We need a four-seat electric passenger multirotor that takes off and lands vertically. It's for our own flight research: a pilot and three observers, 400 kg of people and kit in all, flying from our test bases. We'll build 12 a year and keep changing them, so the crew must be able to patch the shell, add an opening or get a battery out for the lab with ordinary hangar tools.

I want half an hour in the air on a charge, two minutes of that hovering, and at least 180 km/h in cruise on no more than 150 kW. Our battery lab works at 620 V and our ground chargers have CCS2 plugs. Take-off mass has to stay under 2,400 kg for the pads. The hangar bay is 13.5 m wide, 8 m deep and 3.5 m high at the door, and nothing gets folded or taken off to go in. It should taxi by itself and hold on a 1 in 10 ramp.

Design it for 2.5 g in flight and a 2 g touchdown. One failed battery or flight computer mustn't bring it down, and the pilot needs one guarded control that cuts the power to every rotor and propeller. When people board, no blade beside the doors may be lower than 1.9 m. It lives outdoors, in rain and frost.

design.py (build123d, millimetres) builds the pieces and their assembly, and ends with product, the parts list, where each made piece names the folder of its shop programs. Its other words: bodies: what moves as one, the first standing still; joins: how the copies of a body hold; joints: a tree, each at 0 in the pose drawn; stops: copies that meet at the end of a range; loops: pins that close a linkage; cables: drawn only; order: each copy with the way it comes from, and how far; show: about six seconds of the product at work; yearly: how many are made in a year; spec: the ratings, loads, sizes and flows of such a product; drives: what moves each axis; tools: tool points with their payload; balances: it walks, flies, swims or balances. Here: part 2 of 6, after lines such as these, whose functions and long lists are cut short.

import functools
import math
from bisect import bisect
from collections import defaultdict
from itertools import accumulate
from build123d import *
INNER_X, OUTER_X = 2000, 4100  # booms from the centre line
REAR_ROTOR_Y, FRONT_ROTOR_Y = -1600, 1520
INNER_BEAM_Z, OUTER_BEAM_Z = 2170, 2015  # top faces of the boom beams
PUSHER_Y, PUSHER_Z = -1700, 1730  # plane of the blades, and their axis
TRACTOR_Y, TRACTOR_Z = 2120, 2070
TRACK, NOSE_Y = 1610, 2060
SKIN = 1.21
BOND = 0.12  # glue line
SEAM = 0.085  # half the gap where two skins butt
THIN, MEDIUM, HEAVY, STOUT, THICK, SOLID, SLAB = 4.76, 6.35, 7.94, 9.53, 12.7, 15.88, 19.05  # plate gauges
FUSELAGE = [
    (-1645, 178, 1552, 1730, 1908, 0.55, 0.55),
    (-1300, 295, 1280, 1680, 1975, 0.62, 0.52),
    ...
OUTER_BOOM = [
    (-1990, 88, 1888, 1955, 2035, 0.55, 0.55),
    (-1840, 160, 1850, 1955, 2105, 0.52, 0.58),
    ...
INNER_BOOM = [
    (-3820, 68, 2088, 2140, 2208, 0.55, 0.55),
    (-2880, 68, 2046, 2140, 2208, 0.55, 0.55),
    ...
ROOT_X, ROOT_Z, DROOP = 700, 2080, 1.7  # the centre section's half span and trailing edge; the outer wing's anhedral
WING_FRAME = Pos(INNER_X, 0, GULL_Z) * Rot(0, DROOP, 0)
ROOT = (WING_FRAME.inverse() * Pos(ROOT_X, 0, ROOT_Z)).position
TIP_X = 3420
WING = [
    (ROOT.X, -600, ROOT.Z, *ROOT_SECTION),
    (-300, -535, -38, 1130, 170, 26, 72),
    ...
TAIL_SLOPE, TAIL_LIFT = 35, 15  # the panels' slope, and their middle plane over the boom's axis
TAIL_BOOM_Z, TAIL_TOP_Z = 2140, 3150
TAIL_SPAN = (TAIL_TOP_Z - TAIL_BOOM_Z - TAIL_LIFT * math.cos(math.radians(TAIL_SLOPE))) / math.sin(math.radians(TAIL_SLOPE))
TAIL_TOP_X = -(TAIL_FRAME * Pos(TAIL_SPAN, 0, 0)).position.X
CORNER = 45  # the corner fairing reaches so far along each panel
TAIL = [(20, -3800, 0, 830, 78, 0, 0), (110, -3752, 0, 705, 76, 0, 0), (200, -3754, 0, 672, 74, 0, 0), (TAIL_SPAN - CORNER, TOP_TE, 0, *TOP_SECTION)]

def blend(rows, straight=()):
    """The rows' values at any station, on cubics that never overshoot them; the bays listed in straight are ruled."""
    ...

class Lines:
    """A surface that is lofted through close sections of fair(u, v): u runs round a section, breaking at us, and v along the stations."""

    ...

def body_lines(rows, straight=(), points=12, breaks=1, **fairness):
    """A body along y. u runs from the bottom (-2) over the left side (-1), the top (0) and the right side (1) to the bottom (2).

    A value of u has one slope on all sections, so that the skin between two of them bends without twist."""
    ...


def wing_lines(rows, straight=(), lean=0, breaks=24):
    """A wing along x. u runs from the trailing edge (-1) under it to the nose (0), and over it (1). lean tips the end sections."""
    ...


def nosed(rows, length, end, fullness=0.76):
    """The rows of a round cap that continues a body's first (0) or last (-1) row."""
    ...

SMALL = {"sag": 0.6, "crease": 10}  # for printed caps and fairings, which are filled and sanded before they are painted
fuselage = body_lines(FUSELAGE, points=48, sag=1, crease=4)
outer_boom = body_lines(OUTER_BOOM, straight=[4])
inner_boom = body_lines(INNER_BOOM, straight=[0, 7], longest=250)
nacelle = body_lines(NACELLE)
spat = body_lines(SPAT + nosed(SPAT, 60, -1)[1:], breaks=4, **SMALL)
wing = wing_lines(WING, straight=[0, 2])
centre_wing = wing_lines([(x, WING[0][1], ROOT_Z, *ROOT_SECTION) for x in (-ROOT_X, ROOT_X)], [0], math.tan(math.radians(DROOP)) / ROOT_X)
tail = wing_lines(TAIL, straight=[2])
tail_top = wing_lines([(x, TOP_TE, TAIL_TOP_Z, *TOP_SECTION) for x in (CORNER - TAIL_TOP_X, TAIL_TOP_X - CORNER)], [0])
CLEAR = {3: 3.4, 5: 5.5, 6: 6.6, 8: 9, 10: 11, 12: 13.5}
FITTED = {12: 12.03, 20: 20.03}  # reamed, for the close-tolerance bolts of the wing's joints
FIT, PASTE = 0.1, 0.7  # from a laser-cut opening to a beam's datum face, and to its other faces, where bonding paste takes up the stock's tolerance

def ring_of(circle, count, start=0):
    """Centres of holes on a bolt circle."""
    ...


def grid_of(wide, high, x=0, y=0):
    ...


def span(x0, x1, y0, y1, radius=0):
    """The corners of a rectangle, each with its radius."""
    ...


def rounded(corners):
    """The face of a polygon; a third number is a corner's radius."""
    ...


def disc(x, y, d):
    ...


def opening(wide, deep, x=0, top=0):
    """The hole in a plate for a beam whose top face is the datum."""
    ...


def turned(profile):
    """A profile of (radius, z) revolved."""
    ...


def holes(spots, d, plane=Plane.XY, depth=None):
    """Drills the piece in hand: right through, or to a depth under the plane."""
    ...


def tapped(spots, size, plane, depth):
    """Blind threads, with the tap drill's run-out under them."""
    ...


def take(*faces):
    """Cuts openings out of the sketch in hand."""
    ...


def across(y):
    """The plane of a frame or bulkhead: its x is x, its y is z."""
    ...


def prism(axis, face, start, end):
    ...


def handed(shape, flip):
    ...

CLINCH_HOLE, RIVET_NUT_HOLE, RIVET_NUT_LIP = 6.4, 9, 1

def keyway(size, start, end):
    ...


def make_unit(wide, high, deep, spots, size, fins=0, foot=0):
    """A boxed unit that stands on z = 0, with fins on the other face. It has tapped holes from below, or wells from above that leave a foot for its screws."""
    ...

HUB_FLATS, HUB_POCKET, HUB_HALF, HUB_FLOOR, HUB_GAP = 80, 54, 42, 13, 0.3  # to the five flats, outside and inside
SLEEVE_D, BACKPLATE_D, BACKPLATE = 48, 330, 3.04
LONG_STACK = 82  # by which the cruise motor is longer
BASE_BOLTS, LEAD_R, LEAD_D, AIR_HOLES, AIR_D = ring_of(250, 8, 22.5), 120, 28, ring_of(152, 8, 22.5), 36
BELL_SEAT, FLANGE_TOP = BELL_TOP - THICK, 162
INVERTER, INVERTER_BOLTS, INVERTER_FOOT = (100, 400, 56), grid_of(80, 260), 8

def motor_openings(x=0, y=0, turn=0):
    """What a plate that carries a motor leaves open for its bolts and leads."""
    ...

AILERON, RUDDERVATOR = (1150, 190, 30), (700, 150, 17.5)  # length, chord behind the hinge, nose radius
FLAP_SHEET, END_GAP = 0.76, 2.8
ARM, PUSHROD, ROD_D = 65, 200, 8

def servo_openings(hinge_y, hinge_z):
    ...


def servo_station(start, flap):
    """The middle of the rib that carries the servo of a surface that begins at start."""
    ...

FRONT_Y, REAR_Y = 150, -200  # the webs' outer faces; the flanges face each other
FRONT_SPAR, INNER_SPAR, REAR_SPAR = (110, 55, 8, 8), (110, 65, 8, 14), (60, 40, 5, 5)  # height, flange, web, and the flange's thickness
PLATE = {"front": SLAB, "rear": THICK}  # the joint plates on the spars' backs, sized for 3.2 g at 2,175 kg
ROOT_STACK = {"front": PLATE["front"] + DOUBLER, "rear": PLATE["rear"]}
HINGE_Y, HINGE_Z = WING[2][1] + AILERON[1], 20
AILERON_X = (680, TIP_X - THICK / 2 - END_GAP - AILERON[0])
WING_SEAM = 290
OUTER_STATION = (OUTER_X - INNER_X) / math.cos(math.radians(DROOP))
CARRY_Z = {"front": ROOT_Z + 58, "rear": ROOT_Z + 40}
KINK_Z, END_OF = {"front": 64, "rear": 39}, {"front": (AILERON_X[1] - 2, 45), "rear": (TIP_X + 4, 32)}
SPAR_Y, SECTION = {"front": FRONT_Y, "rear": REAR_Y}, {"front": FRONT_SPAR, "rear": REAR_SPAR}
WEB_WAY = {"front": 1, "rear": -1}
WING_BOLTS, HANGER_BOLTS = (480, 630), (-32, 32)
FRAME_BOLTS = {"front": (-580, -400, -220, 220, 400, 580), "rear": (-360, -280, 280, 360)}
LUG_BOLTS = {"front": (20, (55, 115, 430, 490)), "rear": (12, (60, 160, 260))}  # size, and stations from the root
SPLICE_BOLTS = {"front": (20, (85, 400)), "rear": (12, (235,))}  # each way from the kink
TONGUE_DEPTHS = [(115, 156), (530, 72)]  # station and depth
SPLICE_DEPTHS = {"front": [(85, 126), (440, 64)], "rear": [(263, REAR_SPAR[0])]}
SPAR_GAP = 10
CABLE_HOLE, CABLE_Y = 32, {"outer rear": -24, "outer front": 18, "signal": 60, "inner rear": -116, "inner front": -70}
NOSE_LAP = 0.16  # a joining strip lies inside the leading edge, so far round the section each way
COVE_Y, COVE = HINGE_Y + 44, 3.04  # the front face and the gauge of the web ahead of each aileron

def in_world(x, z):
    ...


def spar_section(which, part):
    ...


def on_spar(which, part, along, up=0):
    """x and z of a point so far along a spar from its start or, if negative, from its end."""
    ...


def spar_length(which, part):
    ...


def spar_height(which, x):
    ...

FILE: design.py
def spar_plan(which, part):
    """From, to, and the holes (station, bolt) of a spar."""
    length, (lug, lugs), (splice, splices) = spar_length(which, part), LUG_BOLTS[which], SPLICE_BOLTS[which]
    at_kink = [(HANGER_BOLTS[1], 12), *((s, splice) for s in splices)]
    if part == "centre":
        return SPAR_GAP - ROOT_X, ROOT_X - SPAR_GAP, [(x, 12) for x in FRAME_BOLTS[which]] + [(s * x, 20) for x in WING_BOLTS for s in (1, -1) if which == "rear"]
    if part == "inner":
        return SPAR_GAP, length - SPAR_GAP, [(s, lug) for s in lugs] + [(length - s, size) for s, size in at_kink]
    return SPAR_GAP, length, at_kink + [(OUTER_STATION + s, 12) for s in HANGER_BOLTS]


def channel(high, flange, web, cap):
    """The corners of a channel's section: its back on the first axis' zero."""
    lower = [(0, -high / 2), (flange, -high / 2), (flange, cap - high / 2), (web, cap - high / 2)]
    return lower + [(u, -v) for u, v in lower[::-1]]


def make_spar(which, part):
    """Along x, with its back on y = 0."""
    start, end, bolts = spar_plan(which, part)
    with BuildPart() as spar:
        extrude(Plane.YZ.offset(start) * rounded(channel(*spar_section(which, part))), amount=end - start)
        for x, size in bolts:
            holes([(x, 0)], FITTED[size], Plane.XZ)
    return spar.part


def plate_arm(which, part, way, depths):
    """The corners of a joint plate's arm along a spar, out by the lower edge and back by the upper one."""
    edge = lambda side: [(*on_spar(which, part, way * along, side * deep / 2), 18 if along == depths[-1][0] else 200) for along, deep in depths]
    return edge(-1) + edge(1)[::-1]


def make_joint_plate(which, inboard, outboard, depths, bolts):
    """A plate that follows a spar round its kink, in the wing's x and z."""
    half, (_, z) = depths[0][0][1] / 2, on_spar(which, outboard, 0)
    kink = [(on_spar(which, outboard, 0, up)[0] / 2 + on_spar(which, inboard, -1e-9, up)[0] / 2, z + up, 200) for up in (-half, half)]
    with BuildPart() as plate:
        with BuildSketch():
            add(rounded([kink[0], *plate_arm(which, outboard, 1, depths[1]), kink[1], *plate_arm(which, inboard, -1, depths[0])[::-1]]))
            take(*(disc(*spot, FITTED[size]) for size, spots in bolts for spot in spots))
        extrude(amount=PLATE[which] / 2, both=True)
    return plate.part


def lug_bolts(which):
    size, stations = LUG_BOLTS[which]
    return size, [on_spar(which, "inner", s) for s in stations]


def centre_bolts():
    return 20, [on_spar("rear", "centre", x) for x in WING_BOLTS]


def splice_bolts(which, part):
    size, stations = SPLICE_BOLTS[which]
    return size, [on_spar(which, part, -s if part == "inner" else s) for s in stations]


def kink_bolts(which):
    """The two that also hold the inner boom."""
    return 12, [on_spar(which, "inner", HANGER_BOLTS[0]), on_spar(which, "outer", HANGER_BOLTS[1])]


def make_carry_through(thick):
    """Runs unbroken behind the front frame from one wing to the other, so that no joint lies where they bend most."""
    half, z, (size, spots) = TONGUE_DEPTHS[0][1] / 2, CARRY_Z["front"], lug_bolts("front")
    right = [(ROOT_X, z - half, 200), *((*in_world(u, w), r) for u, w, r in plate_arm("front", "inner", 1, TONGUE_DEPTHS)), (ROOT_X, z + half, 200)]
    with BuildPart() as plate:
        with BuildSketch():
            add(rounded(right + [(-u, w, r) for u, w, r in right[::-1]]))
            take(*(disc(way * u, w, FITTED[size]) for u, w in (in_world(*spot) for spot in spots) for way in (1, -1)))
            take(*(disc(x, z, FITTED[12]) for x in FRAME_BOLTS["front"]))
        extrude(amount=thick / 2, both=True)
    return plate.part


def make_root_lug():
    arms = [[(reach, REAR_SPAR[0])] for reach in (ROOT_X - WING_BOLTS[0] + 40, LUG_BOLTS["rear"][1][-1] + 28)]
    return make_joint_plate("rear", "centre", "inner", arms, [centre_bolts(), lug_bolts("rear")])


def make_splice(which):
    return make_joint_plate(which, "inner", "outer", [SPLICE_DEPTHS[which]] * 2, [kink_bolts(which), splice_bolts(which, "inner"), splice_bolts(which, "outer")])


WING_RIBS = {  # station, thickness, what it carries
    "Root rib": (ROOT.X + 25, MEDIUM, "lug"),
    "Inner wing rib": (-735, THIN, ""),
    "Kink rib": (-300, THIN, "splice"),
    "Seam rib": (WING_SEAM, THICK, "splice"),
    "Inner aileron root rib": (AILERON_X[0] - END_GAP - THIN / 2, THIN, "hinge"),
    "Inner aileron servo rib": (servo_station(AILERON_X[0], AILERON), THIN, "servo"),
    "Inner aileron end rib": (AILERON_X[0] + AILERON[0] + END_GAP + THIN / 2, THIN, "hinge"),
    "Outer aileron root rib": (AILERON_X[1] - END_GAP - THIN / 2, THIN, "hinge"),
    "Outer aileron servo rib": (servo_station(AILERON_X[1], AILERON), THIN, "servo"),
    "Tip rib": (TIP_X, THICK, "hinge"),
}


def mean_height(lines, v, y):
    """The middle of a wing's section at y, and half its depth there."""
    low, high = (lines.point(lines.find(v, 1, y, 0, end), v)[2] for end in (-1, 1))
    return (low + high) / 2, (high - low) / 2


def spar_openings(which, part, z, slope, thick, plate, behind):
    """For a spar, and for joint plates of some depth and thickness on its back. The datums are the spar's top and its web or, beside a plate, its flanges' tips."""
    (high, flange, *_), way, y = spar_section(which, part), WEB_WAY[which], SPAR_Y[which]
    half = lambda deep: deep / 2 * math.hypot(1, slope) + slope * thick / 2
    tips = y - way * (flange + (FIT if plate else PASTE))
    faces = [span(*sorted((y + way * FIT, tips)), z - half(high) - PASTE, z + half(high) + FIT)]
    if plate:
        faces.append(span(*sorted((y - way * PASTE, y + way * (behind + PASTE))), z - half(plate) - PASTE, z + half(plate) + PASTE))
    return map(rounded, faces)


def rib_nose(lines, x):
    """What a rib leaves free for the strip in the leading edge."""
    return rounded(span(lines.point(NOSE_LAP, x)[1] - 5, 900, -900, 2900))


ROOT_PLATES = {"front": TONGUE_DEPTHS[0][1] + 1, "rear": REAR_SPAR[0] + 6}  # with room for a half wing to slide on along its front spar


def lightening(lines, v, stations, rim=17):
    return [disc(y, z, round(2 * (half - rim))) for y in stations for z, half in [mean_height(lines, v, y)] if half > rim + 9]


def cable_holes(x):
    return [(y, mean_height(wing, x, y)[0]) for cable, y in CABLE_Y.items() if x < (0 if "inner" in cable else TIP_X if cable == "signal" else OUTER_STATION)]


def make_wing_rib(name):
    x, thick, duty = WING_RIBS[name]
    nose = wing.point(0, x)[1]
    with BuildPart() as rib:
        with BuildSketch():
            add(wing.section(Plane.YZ.offset(x), x, thick, u0=-0.96, u1=0.96))
            for which in SPAR_Y:
                plate = ROOT_PLATES[which] if duty == "lug" else FRONT_SPAR[0] if (duty, which) == ("splice", "front") else 0
                if x < END_OF[which][0]:
                    take(*spar_openings(which, "inner" if x < 0 else "outer", *spar_height(which, x), thick, plate, (ROOT_STACK if duty == "lug" else PLATE)[which]))
            if x < TIP_X:
                take(rib_nose(wing, x))
            take(*(disc(*spot, CABLE_HOLE) for spot in cable_holes(x)))
            take(*lightening(wing, x, [y for y in ((268, 425) if duty == "lug" else (255, 415, 545)) if y < nose - 100] + [-290] * (duty in ("", "lug", "splice")) + [-95] * (x > 0 and duty != "servo") + [150] * (x > END_OF["front"][0])))
            if duty == "hinge":
                take(disc(HINGE_Y, HINGE_Z, ROD_D + 0.03))
            if duty == "servo":
                take(*servo_openings(HINGE_Y, HINGE_Z), rounded(span(-900, COVE_Y + 2, -100, 200)))
        extrude(amount=thick / 2, both=True)
    return rib.part


CENTRE_RIB_X, CENTRE_CABLE_HOLES = ROOT_X - 25, [(y, mean_height(centre_wing, 0, y)[0]) for y in CABLE_Y.values()]


def make_centre_rib():
    with BuildPart() as rib:
        with BuildSketch():
            add(centre_wing.section(Plane.YZ.offset(CENTRE_RIB_X), CENTRE_RIB_X, MEDIUM, u0=-0.96, u1=0.96))
            for which in SPAR_Y:
                take(*spar_openings(which, "centre", CARRY_Z[which], 0, MEDIUM, ROOT_PLATES[which] + 2, ROOT_STACK[which]))
            take(rib_nose(centre_wing, 0))
            take(*(disc(*spot, CABLE_HOLE) for spot in CENTRE_CABLE_HOLES), *lightening(centre_wing, 0, (268, 425, 555, -300)))
        extrude(amount=MEDIUM / 2, both=True)
    return rib.part


def make_cove(start):
    """The web that closes the wing ahead of an aileron; it tapers with the skins, and is bonded to both."""
    stations = [start - END_GAP + 0.5 + (AILERON[0] + 2 * END_GAP - 1) * k / 6 for k in range(7)]
    edge = lambda way: [(x, way * min(way * wing.inside(wing.find(x, 1, y, 0, way), x, SKIN + BOND)[2] for y in (COVE_Y, COVE_Y - COVE - 0.4))) for x in stations]
    with BuildPart() as cove:
        extrude(rounded(edge(-1) + edge(1)[::-1]), amount=COVE / 2, both=True)
    return cove.part


def make_winglet_cap(flip):
    with BuildPart() as cap:
        add(wing.solid(WING[-1][0] - 12, WING[-1][0], SKIN + BOND, -0.875, 0.875), clean=False)
    return handed(cap.part, flip)


# ---------------------------------------------------------------- tail structure, about the left panel's hinge line
SWEEP = math.degrees(math.atan2(TAIL[2][1] - TAIL[3][1], TAIL[3][0] - TAIL[2][0]))
TAIL_HINGE = Pos(*TAIL[2][:2], 0) * Rot(0, 0, -SWEEP) * Pos(0, RUDDERVATOR[1], 0)
RUDDER_X = (14, 14 + RUDDERVATOR[0] + 2 * END_GAP + THIN)
TAIL_SPAR, TAIL_SPAR_Y = (50, 30, 3), 105  # wide, deep, wall; ahead of the hinge
TAIL_BEAM, TAIL_BEAM_Z = (50, 60, 5), TAIL_BOOM_Z - 12
FOOT_BOLTS, SPAR_FOOT_BOLTS, CORNER_BOLTS = (-48, -16, 16, 48), (85, 120, 155), (62, 106)
FOOT_BOLT_Z, FOOT_RADIUS = -11, 16
TAIL_RIBS = {
    "Tail root rib": (RUDDER_X[0] - END_GAP - THIN / 2, "hinge"),
    "Lower tail servo rib": (servo_station(RUDDER_X[0], RUDDERVATOR), "servo"),
    "Tail middle rib": (RUDDER_X[1] - END_GAP - THIN / 2, "hinge"),
    "Upper tail servo rib": (servo_station(RUDDER_X[1], RUDDERVATOR), "servo"),
    "Tail top rib": (RUDDER_X[1] + RUDDERVATOR[0] + END_GAP + THIN / 2, "last"),
}
TAIL_CABLE_Y = 152


def tail_spar_y(station):
    """Where the spar's axis crosses a streamwise section of the sloped panel."""
    origin = (TAIL_HINGE * Pos(0, TAIL_SPAR_Y, 0)).position
    return origin.Y - (station - origin.X) * math.tan(math.radians(SWEEP))


FOOT_Y, TOP_SPAR_Y = tail_spar_y(SPAR_FOOT_BOLTS[1]), tail_spar_y(TAIL_SPAN - CORNER)
TAIL_SPAR_FRAME = TAIL_HINGE * Pos(0, TAIL_SPAR_Y, 0)


def on_tail_spar(station, y):
    found = (TAIL_SPAR_FRAME.inverse() * Pos(station, y, 0)).position
    return found.X, found.Y


TAIL_SPAR_ENDS = on_tail_spar(50, tail_spar_y(50))[0], on_tail_spar(TAIL_SPAN - 12, tail_spar_y(TAIL_SPAN - 12))[0]


def box_tube(wide, deep, wall):
    return rounded(span(-wide / 2, wide / 2, -deep / 2, deep / 2)) - rounded(span(wall - wide / 2, wide / 2 - wall, wall - deep / 2, deep / 2 - wall))


def make_tail_spar():
    with BuildPart() as spar:
        extrude(Plane.YZ.offset(TAIL_SPAR_ENDS[0]) * box_tube(*TAIL_SPAR), amount=TAIL_SPAR_ENDS[1] - TAIL_SPAR_ENDS[0])
        holes([on_tail_spar(s, FOOT_Y) for s in SPAR_FOOT_BOLTS], CLEAR[8])
        holes([on_tail_spar(TAIL_SPAN - s, TOP_SPAR_Y) for s in CORNER_BOLTS], CLEAR[5])
    return spar.part


SPAR_PLUG = (43, 23.81, 125)  # wide, deep, long


def make_spar_plug():
    """Fills the spar's foot, so that the bolts can't crush it."""
    wide, deep, long = SPAR_PLUG
    with BuildPart() as plug:
        extrude(Plane.YZ.offset(TAIL_SPAR_ENDS[0]) * rounded(span(-wide / 2, wide / 2, -deep / 2, deep / 2)), amount=long)
        holes([on_tail_spar(s, FOOT_Y) for s in SPAR_FOOT_BOLTS], CLEAR[8])
    return plug.part


def make_top_spar():
    with BuildPart() as spar:
        extrude(Plane.YZ * box_tube(*TAIL_SPAR), amount=TAIL_TOP_X - 10, both=True)
        holes([(way * (TAIL_TOP_X - s), 0) for s in CORNER_BOLTS for way in (1, -1)], CLEAR[5])
    return spar.part


def make_tail_rib(name):
    x, duty = TAIL_RIBS[name]
    (wide, deep, _), plane = TAIL_SPAR, Plane(TAIL_HINGE * Plane.YZ.offset(x).location)
    with BuildPart() as rib:
        with BuildSketch():
            add(tail.section(plane, min(plane.origin.X, TAIL[-1][0] - 60), THIN, u0=-0.96, u1=0.96))
            take(opening(wide, deep, TAIL_SPAR_Y, deep / 2))
            take(rounded(span(TAIL_CABLE_Y - 12, 900, -99, 99)) if duty == "last" else rounded(span(TAIL_CABLE_Y - 6, TAIL_CABLE_Y + 6, -13, 13, 5.9)))
            if duty == "servo":
                take(*servo_openings(0, 0), rounded(span(-900, RUDDERVATOR[2] + 6, -99, 99)))
            else:
                take(disc(0, 0, ROD_D + 0.03), *[disc(y, 0, 34) for y in (200, 250, 300) if duty == "hinge"])
        extrude(amount=THIN / 2, both=True)
    return rib.part


def make_tail_top_rib():
    """Three in the top panel, and one at the head of each sloped panel."""
    with BuildPart() as rib:
        with BuildSketch():
            add(Pos(0, -TAIL_TOP_Z) * tail_top.section(Plane.YZ, 0, STOUT, depth=SKIN + BOND + 0.06, u0=-0.96, u1=0.96))
            take(opening(TAIL_SPAR[0] + 3, TAIL_SPAR[1], TOP_SPAR_Y, TAIL_SPAR[1] / 2), *(disc(TOP_SPAR_Y + y, 0, 32) for y in (60, 105, 150)))
        extrude(amount=STOUT / 2, both=True)
    return rib.part


def bent_strip(corners, thick, radius):
    """The section of a bent plate whose outer face runs through the corners, turning right at each."""
    points, inner = [Vector(*c) for c in corners], []
    normals = [Vector(w.Y, -w.X) for w in ((b - a).normalized() for a, b in zip(points, points[1:]))]
    for p, a, b in zip(points, normals[:1] + normals, normals + normals[-1:]):
        inner.append(p + (a + b) * (thick / (1 + a.dot(b))))
    bend = lambda row, r: [(p.X, p.Y, r * (0 < k < len(row) - 1)) for k, p in enumerate(row)]
    return rounded(bend(points, radius + thick) + bend(inner, radius)[::-1])


SLOPE = Vector(math.cos(math.radians(TAIL_SLOPE)), math.sin(math.radians(TAIL_SLOPE)))
FOOT = [(TAIL_BEAM[0] / 2, -28), (TAIL_BEAM[0] / 2, TAIL_BEAM[0] / 2 * SLOPE.Y / SLOPE.X), tuple(SLOPE * (SPAR_FOOT_BOLTS[-1] + 16))[:2]]
FOOT_WIDE, FOOT_WINGS = 56, (128, 2)  # the wings' length, and their top edge
KNUCKLE = (115, TAIL_SPAR[1] - 2 * TAIL_SPAR[2] - 0.2, 25)  # each arm's length and depth, and the radius in the crook


def make_tail_foot():
    """About the left boom's axis, x inboard; it carries the spar on its sloped flange."""
    with BuildPart() as foot:
        extrude(Plane.XZ * bent_strip(FOOT, HEAVY, FOOT_RADIUS), amount=FOOT_WIDE / 2, both=True)
        extrude(Plane.YZ.offset(FOOT[0][0]) * rounded(span(-FOOT_WINGS[0] / 2, FOOT_WINGS[0] / 2, FOOT[0][1], FOOT_WINGS[1])), amount=HEAVY)
        holes([(y, FOOT_BOLT_Z) for y in FOOT_BOLTS], 10, Plane.YZ.offset(FOOT[0][0] + HEAVY), HEAVY)
        holes([(s, 0) for s in SPAR_FOOT_BOLTS], 8, Plane(Rot(0, -TAIL_SLOPE, 0)), HEAVY)
    return foot.part


def make_corner_knuckle():
    """Bonded and screwed into both spars, about the point where their axes meet: it makes the tail a stiff frame."""
    (long, deep, crook), arms = KNUCKLE, [(Rot(0, 0, TAIL_SLOPE), -1), (Rot(), 1)]
    mitre = Vector(-math.tan(math.radians(TAIL_SLOPE / 2)), 1) * deep / 2
    tips = [[(*tuple((turn * Pos(way * long, side * deep / 2)).position)[:2], 3) for side in (way, -way)] for turn, way in arms]
    with BuildPart() as knuckle:
        extrude(rounded([*tips[0], (mitre.X, mitre.Y, 10), *tips[1], (-mitre.X, -mitre.Y, crook)]), amount=SLAB / 2, both=True)
        for turn, way in arms:
            tapped([(0, way * s) for s in CORNER_BOLTS], 5, Plane(turn * Plane.ZX.offset(deep / 2).location), 11)
    return knuckle.part


def make_corner_fairing(upper):
    """The tail's section swept round the corner between two panels."""
    radius = CORNER / math.tan(math.radians(TAIL_SLOPE / 2))
    half, centre = TAIL_SLOPE / 2 - math.degrees(SEAM / radius), Pos(0, 0, -radius / math.cos(math.radians(TAIL_SLOPE / 2)))
    section = Pos(0, 0, radius - TAIL_TOP_Z) * tail_top.wall(0, *((0, 1) if upper else (-1, 0)))
    with BuildPart() as fairing:
        add(Solid.make_loft([centre * Rot(0, half * k / 3, 0) * section for k in range(-3, 4)], ruled=True), clean=False)
    return fairing.part


# ---------------------------------------------------------------- booms, about their own middle planes
BEAM = (140, 100, 3.5)  # a closed box: wide, deep, wall
BOOMS = {"inner": (inner_boom, INNER_X, INNER_BEAM_Z, (-2130, 1010)), "outer": (outer_boom, OUTER_X, OUTER_BEAM_Z, (-1800, 1720))}
MOTOR_Y = {"inner": [REAR_ROTOR_Y], "outer": [REAR_ROTOR_Y, FRONT_ROTOR_Y]}
INVERTER_Y = {"inner": (-640, 710), "outer": (-640, 520)}
TAIL_BOOM_SEAM, TAIL_BEAM_Y, SADDLE_Y = -2450, (INNER_BOOM[0][0] + 1, -1800), (-2112, -1830)
SIGNAL_X, SIGNAL_Y = 32, CABLE_Y["signal"] + 12  # where the signal leads drop through a beam
HANGER_WIDE = 100
TILT_Y, TILT_Z, TILT_RANGE = 1795, TRACTOR_Z + 150, 90
TRUNNION, ACTUATOR_PIVOT = (TILT_Y - 110, TILT_Z - 180), (1050, INNER_BEAM_Z - 42)  # y and z
HORN_X, HORN_REAR, HORN_BOLTS = BEAM[0] / 2 - BEAM[2], 690, grid_of(220, 44, 830, INNER_BEAM_Z - BEAM[1] / 2)  # two horns run on from inside the beam, with the actuator between them
HORN_Z = INNER_BEAM_Z - BEAM[1] + BEAM[2] + PASTE, INNER_BEAM_Z - BEAM[2] - FIT
CHEEK_X, CHEEK_BOLTS = HORN_X + 1, (-100, -30, 40, 105)
PROP_PLANE = FLANGE_TOP + BACKPLATE + HUB_HALF  # from a motor's mounting face
NACELLE_FACE = TRACTOR_Y - PROP_PLANE


def hanger_y(boom, which):
    return SPAR_Y[which] + WEB_WAY[which] * (PLATE[which] * (boom == "inner") + THICK / 2)


def hanger_bolts(boom, which):
    """In the wing's x and z."""
    return kink_bolts(which)[1] if boom == "inner" else [on_spar(which, "outer", OUTER_STATION + s) for s in HANGER_BOLTS]


BULKHEADS = {  # boom, stations, thickness, what passes through
    "Inner rear hanger": ("inner", [hanger_y("inner", "rear")], THICK, "rear"),
    "Inner front hanger": ("inner", [hanger_y("inner", "front")], THICK, "front"),
    "Inner boom bulkhead": ("inner", [-900, 440, 985], THIN, "beam"),
    "Inner pod front bulkhead": ("inner", [-1385], THIN, "beam"),
    "Inner pod rear bulkhead": ("inner", [-1980], THIN, "beam"),
    "Tilt bulkhead": ("inner", [1600], MEDIUM, "actuator"),
    "Tail boom seam bulkhead": ("inner", [TAIL_BOOM_SEAM], THICK, "tube"),
    "Tail boom front bulkhead": ("inner", [-2900], THIN, "tube"),
    "Tail boom rear bulkhead": ("inner", [-3330], THIN, "tube"),
    "Tail boom end bulkhead": ("inner", [INNER_BOOM[0][0] + MEDIUM / 2], MEDIUM, "end"),
    "Outer rear hanger": ("outer", [hanger_y("outer", "rear")], THICK, "rear"),
    "Outer front hanger": ("outer", [hanger_y("outer", "front")], THICK, "front"),
    "Outer boom bulkhead": ("outer", [-900, 800], THIN, "beam"),
    "Outer rear pod bulkhead": ("outer", [-1385], THIN, "beam"),
    "Outer front pod bulkhead": ("outer", [1305], THIN, "beam"),
}


def make_bulkhead(name):
    boom, (y, *_), thick, duty = BULKHEADS[name]
    lines, x, top, _ = BOOMS[boom]
    floor = lines.point(2, y)[2]
    with BuildPart() as bulkhead:
        with BuildSketch():
            add(lines.section(across(y), y, thick))
            if duty in ("tube", "end"):
                take(opening(*TAIL_BEAM[:2], 0, TAIL_BEAM_Z + TAIL_BEAM[1] / 2), *[disc(s * 44, TAIL_BOOM_Z - 8, 20) for s in (1, -1) if duty == "tube"])
            elif duty == "actuator":
                take(rounded(span(-HORN_X - FIT, HORN_X + FIT, HORN_Z[0] - PASTE, HORN_Z[1] + FIT)), rounded(span(-50, 50, floor + 28, top - 20, 28)), disc(0, TRACTOR_Z + LEAD_R + 6, 40))
            else:
                take(opening(*BEAM[:2], 0, top), rounded(span(-46, 46, floor + 17, top - BEAM[1] - 10, 20)))
            if duty in SPAR_Y:
                spots = [(u - x, w) for u, w in (in_world(*spot) for spot in hanger_bolts(boom, duty))]
                high = max(z for _, z in spots) + 21
                add(rounded([(-HANGER_WIDE / 2, top + 5), (HANGER_WIDE / 2, top + 5), (HANGER_WIDE / 2, high, 12), (-HANGER_WIDE / 2, high, 12)]))
                take(*(disc(*s, FITTED[12]) for s in spots))
        extrude(amount=thick / 2, both=True)
    return bulkhead.part


def make_boom_beam(boom):
    """Along y, with its top on z = 0. The cables cross it as they begin to bend, so their lower holes lie off the upper ones."""
    (start, end), (wide, deep, wall) = BOOMS[boom][3], BEAM
    upper, lower = (Plane.XY, wall), (Plane.XY.offset(wall - deep), wall)
    with BuildPart() as beam:
        extrude(Plane((0, start, -deep / 2), (1, 0, 0), (0, -1, 0)) * box_tube(*BEAM), amount=start - end)
        for y in MOTOR_Y[boom]:
            bolts, inward = [(u, y + v) for u, v in BASE_BOLTS if abs(u) < wide / 2], -math.copysign(1, y)
            holes(bolts, CLEAR[10], *upper)
            holes(bolts, 19, *lower)
            holes([(0, y)], 50)
            holes([(0, y + inward * LEAD_R)], 32, *upper)
            holes([(0, y + inward * (LEAD_R + 13))], 38, *lower)
        holes([(u, y + v) for y in INVERTER_Y[boom] for u, v in INVERTER_BOLTS], RIVET_NUT_HOLE, *lower)
        for end_of, way in (("rear", -1), ("front", 1)):
            holes([(0, CABLE_Y[f"{boom} {end_of}"])], 28, *upper)
            holes([(0, CABLE_Y[f"{boom} {end_of}"] + way * 10)], 34, *lower)
            holes([(way * SIGNAL_X, SIGNAL_Y)], 13)
        if boom == "inner":
            holes([(y, -deep / 2) for y in SADDLE_Y], CLEAR[8], Plane.YZ)
            holes([(y, z - INNER_BEAM_Z) for y, z in HORN_BOLTS], CLEAR[10], Plane.YZ)
    return beam.part


BEAM_PLUG = (39.69, 30, 130)  # wide, deep, long


def make_beam_plug():
    """Bonded into the tail beam, so that the tail foot's screws can't crush it."""
    wide, deep, long = BEAM_PLUG
    with BuildPart() as plug:
        Box(wide, long, deep)
        holes([(y, 0) for y in FOOT_BOLTS], CLEAR[10], Plane.YZ)
    return plug.part


def make_tail_beam():
    with BuildPart() as beam:
        extrude(Plane((0, TAIL_BEAM_Y[0], 0), (1, 0, 0), (0, -1, 0)) * box_tube(*TAIL_BEAM), amount=TAIL_BEAM_Y[0] - TAIL_BEAM_Y[1])
        holes([(FOOT_Y + y, TAIL_BOOM_Z + FOOT_BOLT_Z - TAIL_BEAM_Z) for y in FOOT_BOLTS], CLEAR[10], Plane.YZ)
    return beam.part


def make_tail_saddle():
    """Two are bonded on the tail beam and fill the boom's beam; y = 0 is that beam's top."""
    _, deep, wall = BEAM
    with BuildPart() as saddle_plate:
        with BuildSketch():
            add(rounded(span(-HORN_X, HORN_X, HORN_Z[0] - INNER_BEAM_Z, HORN_Z[1] - INNER_BEAM_Z, 3)))
            take(opening(*TAIL_BEAM[:2], 0, TAIL_BEAM_Z + TAIL_BEAM[1] / 2 - INNER_BEAM_Z))
        extrude(amount=SLAB / 2, both=True)
        for way in (1, -1):
            tapped([(0, 0)], 8, Plane((way * HORN_X, -deep / 2, 0), z_dir=(way, 0, 0)), 19)
    return saddle_plate.part


def make_tilt_horn():
    """About the tilt axis: x is forward, y up."""
    rear, (low, top), at = HORN_REAR - TILT_Y, (z - TILT_Z for z in HORN_Z), lambda y, z: (y - TILT_Y, z - TILT_Z)
    with BuildPart() as horn:
        with BuildSketch():
            add(rounded([(rear, low, 8), (-560, low, 200), (-60, low + 30, 20), (19, -25, 20), (19, 19, 18), (-19, 19, 18), (-19, -12, 15), (-75, top, 20), (rear, top, 8)]))
            take(disc(0, 0, 12), disc(*at(*ACTUATOR_PIVOT), CLEAR[10]), *(disc(*at(*s), 10) for s in HORN_BOLTS))
            take(*(disc(x, (low + top) / 2, 44) for x in (-1010, -920, -640, -560)), *(disc(x, (low + top) / 2 + 8, 34) for x in (-470, -390, -310)))
        extrude(amount=THICK / 2, both=True)
    return horn.part


def make_tilt_cheek():
    """About the tilt axis: x is forward, y up."""
    front, axis = NACELLE_FACE - THICK - TILT_Y, TRACTOR_Z - TILT_Z
    u, v = TRUNNION[0] - TILT_Y, TRUNNION[1] - TILT_Z
    with BuildPart() as cheek:
        with BuildSketch():
            add(rounded([(front, axis - 116), (front, axis + 121), (20, 19, 20), (-19, 19, 18), (-19, -60, 40), (u - 20, v + 14, 18), (u - 14, v - 24, 18), (30, axis - 116, 40)]))
            take(disc(0, 0, 22), disc(u, v, CLEAR[10]), rounded([(55, -55, 10), (20, -55, 10), (-55, v + 2, 10), (55, axis - 84, 10)]))
        extrude(amount=THICK / 2, both=True)
        tapped([(axis + z, 0) for z in CHEEK_BOLTS], 8, Plane.YZ.offset(front), 20)
    return cheek.part


def make_nacelle_bulkhead():
    """About the propeller's axis; z = +THICK / 2 faces aft."""
    y, spots = NACELLE_FACE - THICK / 2, [(s * (CHEEK_X + THICK / 2), z) for z in CHEEK_BOLTS for s in (1, -1)]
    with BuildPart() as bulkhead:
        with BuildSketch():
            add(Pos(0, -TRACTOR_Z) * nacelle.section(across(y), y, THICK))
            take(*motor_openings(), rounded(span(-58, 58, -92, 92, 50)), *(disc(*s, 40) for s in ring_of(324, 12)))
        extrude(amount=THICK / 2, both=True)
        with Locations(Plane.XY.rotated((0, 180, 0)).offset(THICK / 2)), Locations(*spots):
            CounterSinkHole(CLEAR[8] / 2, 9, counter_sink_angle=90)
    return bulkhead.part


def pivot_profile(length):
    return [(0, 0), (9.48, 0), (9.98, 0.5), (9.98, length - 0.5), (9.48, length), (0, length)]


PIN_THREAD = {10: 23, 12: 27}  # depths in the ends of pins and axles
PIVOT_PINS = {"Trunnion": 2 * CHEEK_X - 0.2, "Actuator pin": 2 * (HORN_X - THICK) - 0.2}


def make_pivot_pin(name):
    length = PIVOT_PINS[name]
    with BuildPart() as pin:
        add(turned(pivot_profile(length)))
        for end in (Plane.XY.offset(length), Plane.YX):
            tapped([(0, 0)], 10, end, PIN_THREAD[10])
    return pin.part


ACTUATOR_LENGTH, ACTUATOR_BODY = math.dist(TRUNNION, ACTUATOR_PIVOT), 520


def make_actuator_body():
    """Along z from its rear pivot, which lies along x."""
    with BuildPart() as body:
        add(turned([(0, 10), (20, 10), (31, 40), (31, 210), (24, 216), (24, ACTUATOR_BODY), (12.53, ACTUATOR_BODY), (12.53, 220), (0, 220)]))
        Cylinder(17, PIVOT_PINS["Actuator pin"] - 0.6, rotation=(0, 90, 0))
        holes([(0, 0)], 20, Plane.YZ)
    return body.part


def make_actuator_rod():
    with BuildPart() as rod:
        add(turned(span(0, 12.5, 220, ACTUATOR_LENGTH - 12)))
        with Locations((0, 0, ACTUATOR_LENGTH)):
            Cylinder(20, 28, rotation=(0, 90, 0))
        holes([(0, ACTUATOR_LENGTH)], 20, Plane.YZ)
    return rod.part


CAPS = {  # the rows that it continues, its length, at which end, its fullness, and the body that its spigot fits
    "Tail boom cap": (INNER_BOOM, 185, 0, 0.9, None),
    "Outer boom tail cap": (OUTER_BOOM, 80, 0, 0.72, outer_boom),
    "Outer boom nose cap": (OUTER_BOOM, 72, -1, 0.76, outer_boom),
    "Nose cap": (FUSELAGE, 85, -1, 0.74, fuselage),
}
SPIGOT = 14
PITOTS, PITOT_SEAT = [(-70, FUSELAGE[-1][3]), (70, FUSELAGE[-1][3])], 40


def make_cap(name):
    """Closes a boom or the nose; it is bonded into the skin, or to the last bulkhead."""
    rows, length, end, fullness, body = CAPS[name]
    y, way, (_, w, low, mid, top, *shape) = rows[end][0], 1 if end else -1, rows[end]
    room = [(y + way * 3, w - 7, low + 7, mid, top - 7, *shape)]
    with BuildPart() as cap:
        add(body_lines(nosed(rows, length, end, fullness), breaks=4, **SMALL).solid(*sorted((y, y + way * length))))
        add(body_lines(nosed(room, length - 7, end, fullness), sag=1.5, crease=25).solid(*sorted((y + way * 3, y + way * (length - 4)))), mode=Mode.SUBTRACT)
        if body:
            add(body.solid(*sorted((y, y - way * SPIGOT)), SKIN + BOND))
            add(body.solid(*sorted((y + way * 4, y - way * (SPIGOT + 1))), 6), mode=Mode.SUBTRACT)
        else:
            add(prism("Y", disc(mid, 0, 2 * (min(w, mid - low) - 20)), y - 4, y + 4), mode=Mode.SUBTRACT)
        if name == "Nose cap":
            add([prism("Y", disc(z, x, 26), y + PITOT_SEAT - 4, y + 0.85 * length) for x, z in PITOTS])
            holes(PITOTS, 12.1, across(y + PITOT_SEAT), length)
    return cap.part


PYLON_TAIL, PYLON_JOINT, PYLON_NOSE = -440, 40, {"inner": 440, "outer": 320}
PYLON_FLARE = [(-50, 30, 180), (-8, 14, 140), (12, 6, 95), (40, 1, 40), (85, 0, 5), (150, 0, 0)]  # height over the boom's back; flare at the sides, and at the nose


@functools.cache
def pylon_shell(boom):
    """The right pylon's wall between the boom's back and the wing's underside; its foot flares."""
    lines, x, *_ = BOOMS[boom]
    rear, front = PYLON_TAIL, PYLON_NOSE[boom]
    back, shells = lines.point(0, 0)[2], []
    for wall in (0, 2.5):
        rows = [(back + z - wall, side + 62 - wall, rear - 0.7 * flare + 4 * wall, front + flare - 1.5 * wall) for z, side, flare in PYLON_FLARE]
        values = blend(rows)

        def point(u, v, values=values):
            w, tail_end, nose = values(v)
            u = (u + 2) % 4 - 2
            (end, full, tip), t = ((nose, 0.75, 0.7), abs(u)) if abs(u) <= 1 else ((tail_end, 0.85, 0.12), 2 - abs(u))
            a, b, c, d = (1 - t) ** 3, 3 * t * (1 - t) ** 2, 3 * t * t * (1 - t), t**3
            return -math.copysign((b * tip + c + d) * w, u), (a + b + c * full) * end, v

        shells.append(Lines(point, [k / 4 for k in range(-8, 9)], [r[0] for r in rows], 3, **SMALL).solid(rows[0][0], rows[-1][0] + 2 * wall))
    station = 0 if boom == "inner" else OUTER_STATION
    above = Pos(-x, 0, 0) * WING_FRAME * wing_lines(WING, [0, 2], breaks=6).solid(station - 130, station + 130, -1, -1, 0)
    lid = Pos(-x, 0, 0) * WING_FRAME * prism("X", rounded([(wing.point(1, station)[1], -3), (wing.point(0, station)[1], wing.point(0, station)[2] - 8), (600, 400), (-600, 400)]), station - 120, station + 120)
    return shells[0].cut(shells[1]).cut(lines.solid(-700, 700, -BOND)).cut(above).cut(lid)


@functools.cache
def make_pylon(boom, front):
    with BuildPart() as pylon:
        add(pylon_shell(boom), clean=False)
        split(bisect_by=Plane.ZX.offset(PYLON_JOINT), keep=Keep.TOP if front else Keep.BOTTOM)
    return pylon.part


# ---------------------------------------------------------------- landing gear: about a wheel's centre, x outboard
TYRE_R, TYRE_HALF, RIM_R, BEAD_R = 192, 75, 76, 74  # 15 x 6.00-6; the bead is stretched onto the rim
WHEEL_BEARING, WHEEL_TAPER, WHEEL_BEARING_X = (38.1, 65.1, 18), 2.5, 38
LEG, LEG_ANGLE, LEG_LENGTH, LEG_Z = (60, 8), 36, 766, 107  # a hardened tube that springs: diameter and wall; from upright; where its axis meets the foot
FOOT_FACE, FOOT_THICK = -106, SOLID  # the foot plate's outboard face leaves room for the brake beside the tyre
DISC_X, CALIPER_X, PISTON = (-96, -91), -84, (-93, 17, 34)  # the brake disc's faces, the outer jaw's, and the piston's y, z and diameter
BLOCK, BLOCK_AXIS, BLOCK_BOLTS, BLOCK_AT = (120, 90, 50), 50, (-46, 46), (526, 726)
AXLE_BOLTS, CALIPER_BOLTS, SPAT_BOLTS = ring_of(62, 4, 45), [(-72, 48), (-72, -14)], [(52, 8), (-50, 17)]  # y and z
AXLE_FLANGE, AXLE_THREAD, AXLE_KEYWAY = 10, (35, 1.5, 56.5 - FOOT_FACE, 68 - FOOT_FACE), (52.5 - FOOT_FACE, 76 - FOOT_FACE)
MAIN_AXLE = [(12.5, 0), (40, 0), (40, AXLE_FLANGE), (23, AXLE_FLANGE), (23, -56 - FOOT_FACE), (19.04, -56 - FOOT_FACE), (19.04, 53 - FOOT_FACE), (18.54, 53.5 - FOOT_FACE), (16.3, 53.5 - FOOT_FACE),
             (16.3, AXLE_THREAD[2]), (17.5, AXLE_THREAD[2]), (17.5, AXLE_THREAD[3] - 1.2), (16.3, AXLE_THREAD[3]), (12.5, AXLE_THREAD[3])]
CONE_SPACER = (38.2, 46, 2 * WHEEL_BEARING_X)  # bore, outside, length: faced to leave each pair of cones 0.05 of end play when they are clamped solid
FORK_HALF, FORK_TOP, TRAIL, FORK_RADIUS, FORK_THICK = 86, 200, 60, 12, HEAVY
FORK_SIDE = [(FORK_HALF + FORK_THICK, -20), (FORK_HALF + FORK_THICK, 158), (44, FORK_TOP + FORK_THICK)]
FORK = [(-x, z) for x, z in FORK_SIDE] + FORK_SIDE[::-1]
FORK_Y, FORK_RAKE, FORK_SPAT_BOLTS = (-45, 100), (40, 100), [(28, 60), (-28, 60)]
NOSE_AXLE_LENGTH = 2 * FORK_HALF - 1  # short, so that the fork's screws clamp the spacers and cones
NOSE_AXLE = [(0, 0), (18.54, 0), (19.04, 0.5), (19.04, NOSE_AXLE_LENGTH - 0.5), (18.54, NOSE_AXLE_LENGTH), (0, NOSE_AXLE_LENGTH)]
AXLE_SPACER = (*CONE_SPACER[:2], FORK_HALF - WHEEL_BEARING_X - WHEEL_BEARING[2])
STRUT, NOSE_BLOCK_Z, COLLAR, SWIVEL, BUSH_LIP = (60, 5), (740, 910), SLAB, 45, 3
BUFFER = (STRUT[0] + 0.5, 82, 50)  # the nose stands on it: it gives 17 mm in a hard landing, and its friction damps shimmy
COLLAR_Z = NOSE_BLOCK_Z[0] - BLOCK[2] / 2 - BUSH_LIP - BUFFER[2] - COLLAR / 2, NOSE_BLOCK_Z[1] + BLOCK[2] / 2 + BUSH_LIP + 0.3 + COLLAR / 2
STRUT_Z = TYRE_R + FORK_TOP + FORK_THICK, round(COLLAR_Z[1] + 20)
REAR_FRAME_Y, FRONT_FRAME_Y, DOOR_FRAME_Y = REAR_Y - STOUT / 2, FRONT_Y + ROOT_STACK["front"] + THICK / 2, 1700
MAIN_Y, PANEL_Y = REAR_Y - STOUT - BLOCK_AXIS, NOSE_Y + TRAIL + BLOCK_AXIS
LEG_FRAME = Pos(TRACK / 2 + FOOT_FACE - FOOT_THICK, MAIN_Y, TYRE_R + LEG_Z) * Rot(0, -LEG_ANGLE, 0)


def make_tyre():
    half = [(BEAD_R, 57), (98, 70), (125, TYRE_HALF), (152, 68), (174, 51), (187, 30), (TYRE_R, 10)]
    return turned([(r, -z) for r, z in half] + half[::-1])


def make_wheel(braked):
    """The two halves of the rim, bolted, and the brake disc on the inboard one."""
    cup, seat = WHEEL_BEARING[1] / 2, WHEEL_BEARING_X
    half = [(28, seat), (cup, seat), (cup, 57), (39, 57), (39, 5), (70, 5), (70, 58), (RIM_R, 58)]
    rear = [(r, -z) for r, z in half[::-1]]
    return turned(half + (rear[:1] + [(RIM_R, -62), (62, -62), (62, DISC_X[1]), (88, DISC_X[1]), (88, DISC_X[0]), (57, DISC_X[0]), (57, -58)] + rear[1:] if braked else rear))


def make_caliper(flip=False):
    """x and y are the wheel's y and z; z is outboard."""
    with BuildPart() as caliper:
        extrude(Pos(0, 0, FOOT_FACE) * rounded(span(-112, -64, -23, 57, 8)), amount=CALIPER_X - FOOT_FACE)
        extrude(Pos(0, 0, FOOT_FACE) * disc(*PISTON[:2], PISTON[2] + 4), amount=-FOOT_THICK)
        add(turned(span(0, 90, DISC_X[0] - 0.3, DISC_X[1] + 0.3)), mode=Mode.SUBTRACT)
        add(turned(span(0, 66, DISC_X[0] - 0.3, -60)), mode=Mode.SUBTRACT)
        holes([(z, y) for y, z in CALIPER_BOLTS], 8, Plane.YX.offset(-FOOT_FACE), 12)
    return handed(caliper.part, flip)


def make_leg():
    with BuildPart() as leg:
        add(turned(span(LEG[0] / 2 - LEG[1], LEG[0] / 2, -60, LEG_LENGTH)))
        split(bisect_by=Plane((0, 0, 0), z_dir=(-math.cos(math.radians(LEG_ANGLE)), 0, math.sin(math.radians(LEG_ANGLE)))))
        holes([(0, BLOCK_AT[1])], 12.1, Plane.YZ)
    return leg.part


def make_foot_plate():
    with BuildPart() as foot:
        with BuildSketch():
            jaws = [(-50, 66, 15), (-84, 60, 8), (-84, 38, 4), (-72, 34, 6), (-72, 0, 6), (-84, -4, 4), (-84, -26, 8)]
            add(rounded([(-40, -40, 15), (45, -40, 15), (64, -5, 15), (64, 50, 30), (42, LEG_Z, 30), (38, LEG_Z + 60, 34), (-38, LEG_Z + 60, 34), (-42, LEG_Z, 30), *jaws]))
            take(*(disc(*s, 8) for s in AXLE_BOLTS), *(disc(*s, CLEAR[8]) for s in CALIPER_BOLTS), *(disc(*s, 5) for s in SPAT_BOLTS), disc(0, LEG_Z, 16.5))
        extrude(amount=FOOT_THICK / 2, both=True)
    return foot.part


def make_main_axle():
    with BuildPart() as axle:
        add(turned(MAIN_AXLE))
        holes(AXLE_BOLTS, CLEAR[8])
        keyway(AXLE_THREAD[0], *AXLE_KEYWAY)
    return axle.part


def make_nose_axle():
    with BuildPart() as axle:
        add(turned(NOSE_AXLE))
        for end in (Plane.XY.offset(NOSE_AXLE[-1][1]), Plane.YX):
            tapped([(0, 0)], 12, end, PIN_THREAD[12])
    return axle.part


GEAR_BORES = {"Leg block": LEG[0] + 0.1, "Strut block": 66}


def make_gear_block(name):
    """z along the bore; the face at y = BLOCK_AXIS lies on the frame."""
    wide, deep, high = BLOCK
    with BuildPart() as block:
        with Locations((0, BLOCK_AXIS - deep / 2, 0)):
            Box(wide, deep, high)
        holes([(0, 0)], GEAR_BORES[name])
        tapped([(0, x) for x in BLOCK_BOLTS], 12, Plane.ZX.offset(BLOCK_AXIS), 29)
        if name == "Leg block":
            holes([(0, 0)], 12.1, Plane.YZ)
    return block.part

def make_nose_fork():
    with BuildPart() as fork:
        extrude(Plane.XZ.offset(-FORK_Y[0]) * bent_strip(FORK, FORK_THICK, FORK_RADIUS), amount=FORK_Y[0] - FORK_Y[1])
        add(prism("X", rounded([(FORK_RAKE[0], FORK[0][1]), (FORK_Y[1], FORK[0][1]), (FORK_Y[1], FORK_RAKE[1])]), -100, 100), mode=Mode.SUBTRACT)
        holes([(0, 0)], CLEAR[12], Plane.YZ)
        holes(FORK_SPAT_BOLTS, 5, Plane.YZ)
    return fork.part


def make_nose_strut():
    with BuildPart() as strut:
        add(turned(span(STRUT[0] / 2 - STRUT[1], STRUT[0] / 2, *STRUT_Z)))
        holes([(0, z) for z in COLLAR_Z], 10, Plane.YZ)
    return strut.part


def make_strut_collar():
    """Its ears meet the panel at each end of the swivel."""
    reach = 60
    ear = math.radians(SWIVEL) + math.acos((BLOCK_AXIS - 0.05) / reach)
    x, y = reach * math.sin(ear), reach * math.cos(ear)
    with BuildPart() as collar:
        with BuildSketch():
            Circle(41)
            add(rounded(span(-x, x, -y, y)))
            Circle(STRUT[0] / 2 + 0.15, mode=Mode.SUBTRACT)
        extrude(amount=COLLAR / 2, both=True)
        holes([(0, 0)], 10, Plane.YZ)
    return collar.part


SPAT_SEAT, SPAT_SHIFT = 120, 15  # the screws' heads from the middle; a main wheel's fairing lies so far inboard, over its brake


@functools.cache
def spat_shell(front):
    wall, tail_end, nose = 2.5, spat.stations[0], spat.stations[-1]
    outer, inner = ((SEAM, nose), (-1, nose - 14)) if front else ((tail_end, -SEAM), (tail_end + 12, 1))
    return spat.solid(*outer).cut(spat.solid(*inner, wall))


@functools.cache
def make_spat(front, nose):
    """Half a wheel fairing, split at the axle; drawn for the right wheel."""
    face, bolts = (FORK_HALF + FORK_THICK, FORK_SPAT_BOLTS) if nose else (FOOT_THICK - FOOT_FACE - SPAT_SHIFT, SPAT_BOLTS)
    y, z = bolts[not front]
    along = lambda d, start, end: [prism("X", disc(y, z, d), *sorted((way * start, way * end))) for way in ((1, -1) if nose else (-1,))]
    tyre = prism("Z", rounded(span(-84, 84 + (0 if nose else SPAT_SHIFT), -204, 204, 50)), -120, -20)
    strut = prism("Z", rounded(span(-32, 32, -20, TRAIL + 32, 31)) if front else disc(0, 0, 4), 215, 300)
    leg = prism("X", rounded(span(-46, 46, 50, LEG_Z + 80, 34)), -130, -84)
    with BuildPart() as half:
        add(spat_shell(front), clean=False)
        add(along(18, face, SPAT_SEAT + 1), clean=False)
        add([*along(CLEAR[5], 80, 130), *along(11, SPAT_SEAT, 130), tyre, strut if nose else leg], mode=Mode.SUBTRACT, clean=False)
    return half.part


# ---------------------------------------------------------------- fuselage structure and cabin
MOTOR_FRAME_Y = PUSHER_Y + PROP_PLANE + LONG_STACK + STOUT / 2
PACK, PACK_Y, PACK_Z, PACK_BOLTS, PACK_FOOT = (900, 326, 240), (-15, 361, 711, 1070), 620, grid_of(600, 240), 12
PACK_RAIL, PACK_RAIL_X, MID_FRAME_Y = (20, 40), 300, 885
SEAT_RAIL, SEAT_RAIL_X, FLOOR_Z, FLOOR_SHEET = (20, 30), (140, 480), 910, 1.52  # seats, floors and their rails unscrew, and the packs lift out through a door
CABIN_FRAMES = FRONT_FRAME_Y, MID_FRAME_Y, DOOR_FRAME_Y
SEATS, SEAT_BOLTS = [(s * 310, y) for y in (520, 1330) for s in (-1, 1)], grid_of(340, 340)
STICK, STOP_AT, STICK_BOLTS = (0, 1560), (0, 1430), [(0, -24), (0, 24)]
PEDALS_AT, PEDAL_BOLTS, FOOTWELL_BOLTS = (-310, 1980), [(-170, 0), (170, 0)], [(s * 310, 1800) for s in (1, -1)] + [(310, 1980)]
FLOORS = {"Rear floor": (FRONT_FRAME_Y, MID_FRAME_Y), "Front floor": (MID_FRAME_Y, DOOR_FRAME_Y), "Footwell floor": (DOOR_FRAME_Y, NOSE_Y - 3)}
TONGUES = {"front": [(-620, -180), (180, 620)], "rear": [(-400, -25), (25, 400)]}  # the front ones stand over the frame's posts
NOSE_KEEL_X, NOSE_KEEL_BOLTS = 70, {"door": (620, 700, 790, 865), "panel": (670, 740, 830, 910)}
UNITS = {  # on the rear frame: size, holes, thread, fins, foot, places, which face
    "Junction box": ((620, 200, 310), grid_of(520, 140), 8, 0, 0, [(0, 1770)], 1),
    "Converter": ((240, 170, 80), grid_of(180, 140), 6, 8, 0, [(300, 1090)], 1),
    "Buffer battery": ((240, 170, 130), grid_of(180, 140), 6, 0, 0, [(-300, 1090)], 1),
    "Brake unit": ((130, 290, 90), grid_of(90, 260), 6, 0, 0, [(0, 1420)], 1),
    "Cooling unit": ((320, 200, 130), grid_of(260, 140), 6, 0, 0, [(0, 1090)], -1),
    "Inverter": (INVERTER, INVERTER_BOLTS, 6, 7, INVERTER_FOOT, [(-200, 1420), (200, 1420)], -1),
}
DUCT, DUCT_ENDS, DUCT_AT = (100, 1.5), (160, 670), (REAR_Y - STOUT - 70, 1090)  # from a louvre on one side through the radiator to the other
INLET, INLET_AT, INLET_BOLTS, INLET_D = (80, 120, 110), (650, 1400), [(15, -40), (15, 40)], 84  # for DC charging, one each side
PANEL_TOP, DISPLAY, DISPLAY_AT, DISPLAY_BOLTS = 1360, (300, 200, 35), [(-250, 1225), (250, 1225)], grid_of(260, 160)
TRAY, TRAY_SHEET, TRAY_Z, TRAY_FLANGE, TRAY_BOLTS = (540, 300), 2.28, 1010, 45, (-230, -90, 90, 230)
TRAY_RADIUS, TRAY_BOLT_Z, SHIELD_DEEP, SHIELD_Z = 3, -28, 150, PANEL_TOP + 12
COMPUTER, CONTACTOR_BOARD, BOARD_INSET, STANDOFF = (100, 70), (110, 80), 5, 8
BOARD_THICK, BOARD_CORNER = 1.6, 3
COMPUTER_AT, CONTACTOR_AT, ANTENNA_AT = [(-170, 90), (0, 90), (170, 90)], [(130 * k - 195, 220) for k in range(4)], [(-190, 85), (190, 85)]
COMPUTER_PLUGS = {"feed": (-43, 20), "bus": (43, 2), "outputs": (15, -29)}
CONTACTOR_FEEDS, CONTACTOR_STOP, CONTACTOR_COIL, CONTACTOR_INPUTS = [(-48, 24), (-48, 9)], (12, 32), (32, 32), [(26 * k - 28, -33) for k in range(3)]
ALTIMETER, ALTIMETER_AT, ALTIMETER_BOLTS = (90, 70, 90), (0, 825), grid_of(60, 40)
DOOR = [(430, 950, 60), (1600, 950, 60), (1600, 1450, 150), (1330, 1860, 200), (430, 1930, 100)]  # y and z
DOOR_WALL, DOOR_GAP, DOOR_PIVOT, DOOR_RANGE, DOOR_RIB_Z = 2.28, 5, (580, 1660), 70, {"lower": 1050, "upper": 1400}
JAMB, SEAL_SQUEEZE = 36, 0.8  # a doubler frames each opening, and the door closes on a seal round its edge
NECK, NECK_ANGLE, NECK_HALF, STOP_R = (104, 128), -60, 12, 38
LUG_X, LUG_BOLT_X, LATCH_AT = (530, 612), (548, 594), (490, 1400 - HEAVY / 2 - 25)
LATCH_SWITCH, LATCH_SWITCH_AT = (24, 16, 12), (LATCH_AT[0] - 73, LATCH_AT[1] + 23.1)  # on the jamb, just over the latch's tongue
WINDOW, PANE, LAP = (510, 1270, 1470, 1800), 2.9, 25
WINDSCREEN = (1770, 2390, 1410)  # from, to, sill


def make_frame_unit(name):
    size, *rest, _, _ = UNITS[name]
    return make_unit(*size, *rest)


def make_cooling_unit():
    """The air passes from the stub on one side to that on the other."""
    with BuildPart() as unit:
        add(make_frame_unit("Cooling unit"))
        with Locations((0, 0, REAR_Y - STOUT - DUCT_AT[0])):
            Cylinder(DUCT[0] / 2 - DUCT[1] - 0.1, 2 * DUCT_ENDS[0] + 60, rotation=(0, 90, 0))
    return unit.part


def make_charge_inlet():
    """x is outboard, and z = 0 lies on the frame; its cap stands in a hole of the skin."""
    with BuildPart() as inlet:
        add(make_unit(*INLET, INLET_BOLTS, 6))
        add(prism("X", disc(0, INLET[2] / 2, INLET_D), 0, INLET[0] / 2 + 16))
    return inlet.part


def board_holes(size, at=(0, 0)):
    return grid_of(size[0] - 2 * BOARD_INSET, size[1] - 2 * BOARD_INSET, *at)


def wing_underside(y):
    middle, half = mean_height(centre_wing, 0, y)
    return middle - half


def rail_openings(seats):
    faces = [opening(*PACK_RAIL, way * PACK_RAIL_X, PACK_Z) for way in (1, -1)]
    return faces + [opening(SEAT_RAIL[0], 50, way * x, FLOOR_Z - SEAT_RAIL[1] + 50 + PASTE) for x in SEAT_RAIL_X for way in (1, -1) if seats]


def rail_threads():
    """In the notches of the frame in hand."""
    tapped([(0, way * x) for x in SEAT_RAIL_X for way in (1, -1)], 6, Plane.ZX.offset(FLOOR_Z - SEAT_RAIL[1]), 17)


def both(x0, x1, z0, z1, radius=25):
    return [span(x0, x1, z0, z1, radius), span(-x1, -x0, z0, z1, radius)]


def frame_outline(y, thick, *groups):
    """A frame's sketch: the skin's section, less groups of windows that each keep a rim."""
    cuts = []
    for rim, windows in groups:
        with BuildSketch() as openings:
            add([rounded(w) for w in windows])
            add(fuselage.section(across(y), y, thick, depth=rim), mode=Mode.INTERSECT)
        cuts.append(openings.sketch)
    with BuildSketch() as outline:
        add(fuselage.section(across(y), y, thick))
        add(cuts, mode=Mode.SUBTRACT)
    return outline.sketch


def wing_seat(which, y):
    """Trims the frame in hand under the wing, and raises its tongue to the spar."""
    under = wing_underside(y) - 1.5
    take(rounded(span(-900, 900, under, 2500)))
    add([rounded([(a, under - 20), (b, under - 20), (b, CARRY_Z[which] + 28, 15), (a, CARRY_Z[which] + 28, 15)]) for a, b in TONGUES[which]])
    take(*(disc(x, CARRY_Z[which], FITTED[12]) for x in FRAME_BOLTS[which]))


def block_bolts(way):
    return [(way * p.X, p.Z) for p in ((LEG_FRAME * Pos(x, 0, at)).position for at in BLOCK_AT for x in BLOCK_BOLTS)]


def make_rear_frame():
    bands = [(1038, 1142), (1178, 1272), (1308, 1532), (1568, 1682), (1718, 1822), (1858, 1960)]
    windows = [span(-430, 430, *b, 25) for b in bands] + both(470, 800, 1000, 1480) + both(470, 800, 1520, 1930) + [span(-160, 160, 610, 990, 40)] + both(470, 800, 760, 960)
    with BuildPart() as frame:
        with BuildSketch():
            add(frame_outline(REAR_FRAME_Y, STOUT, (50, windows)))
            wing_seat("rear", REAR_FRAME_Y)
            take(*rail_openings(False), *(disc(*s, CLEAR[12]) for way in (1, -1) for s in block_bolts(way)))
            take(*(disc(x + u, z + v, size if foot else CLEAR[size]) for _, spots, size, _, foot, places, _ in UNITS.values() for x, z in places for u, v in spots))
            take(*(disc(way * (INLET_AT[0] + u), INLET_AT[1] + v, CLEAR[6]) for u, v in INLET_BOLTS for way in (1, -1)))
        extrude(amount=STOUT / 2, both=True)
    return frame.part


UNDER_FLOOR = [span(-250, 250, 560, 840, 40), *both(350, 800, 640, 840)]
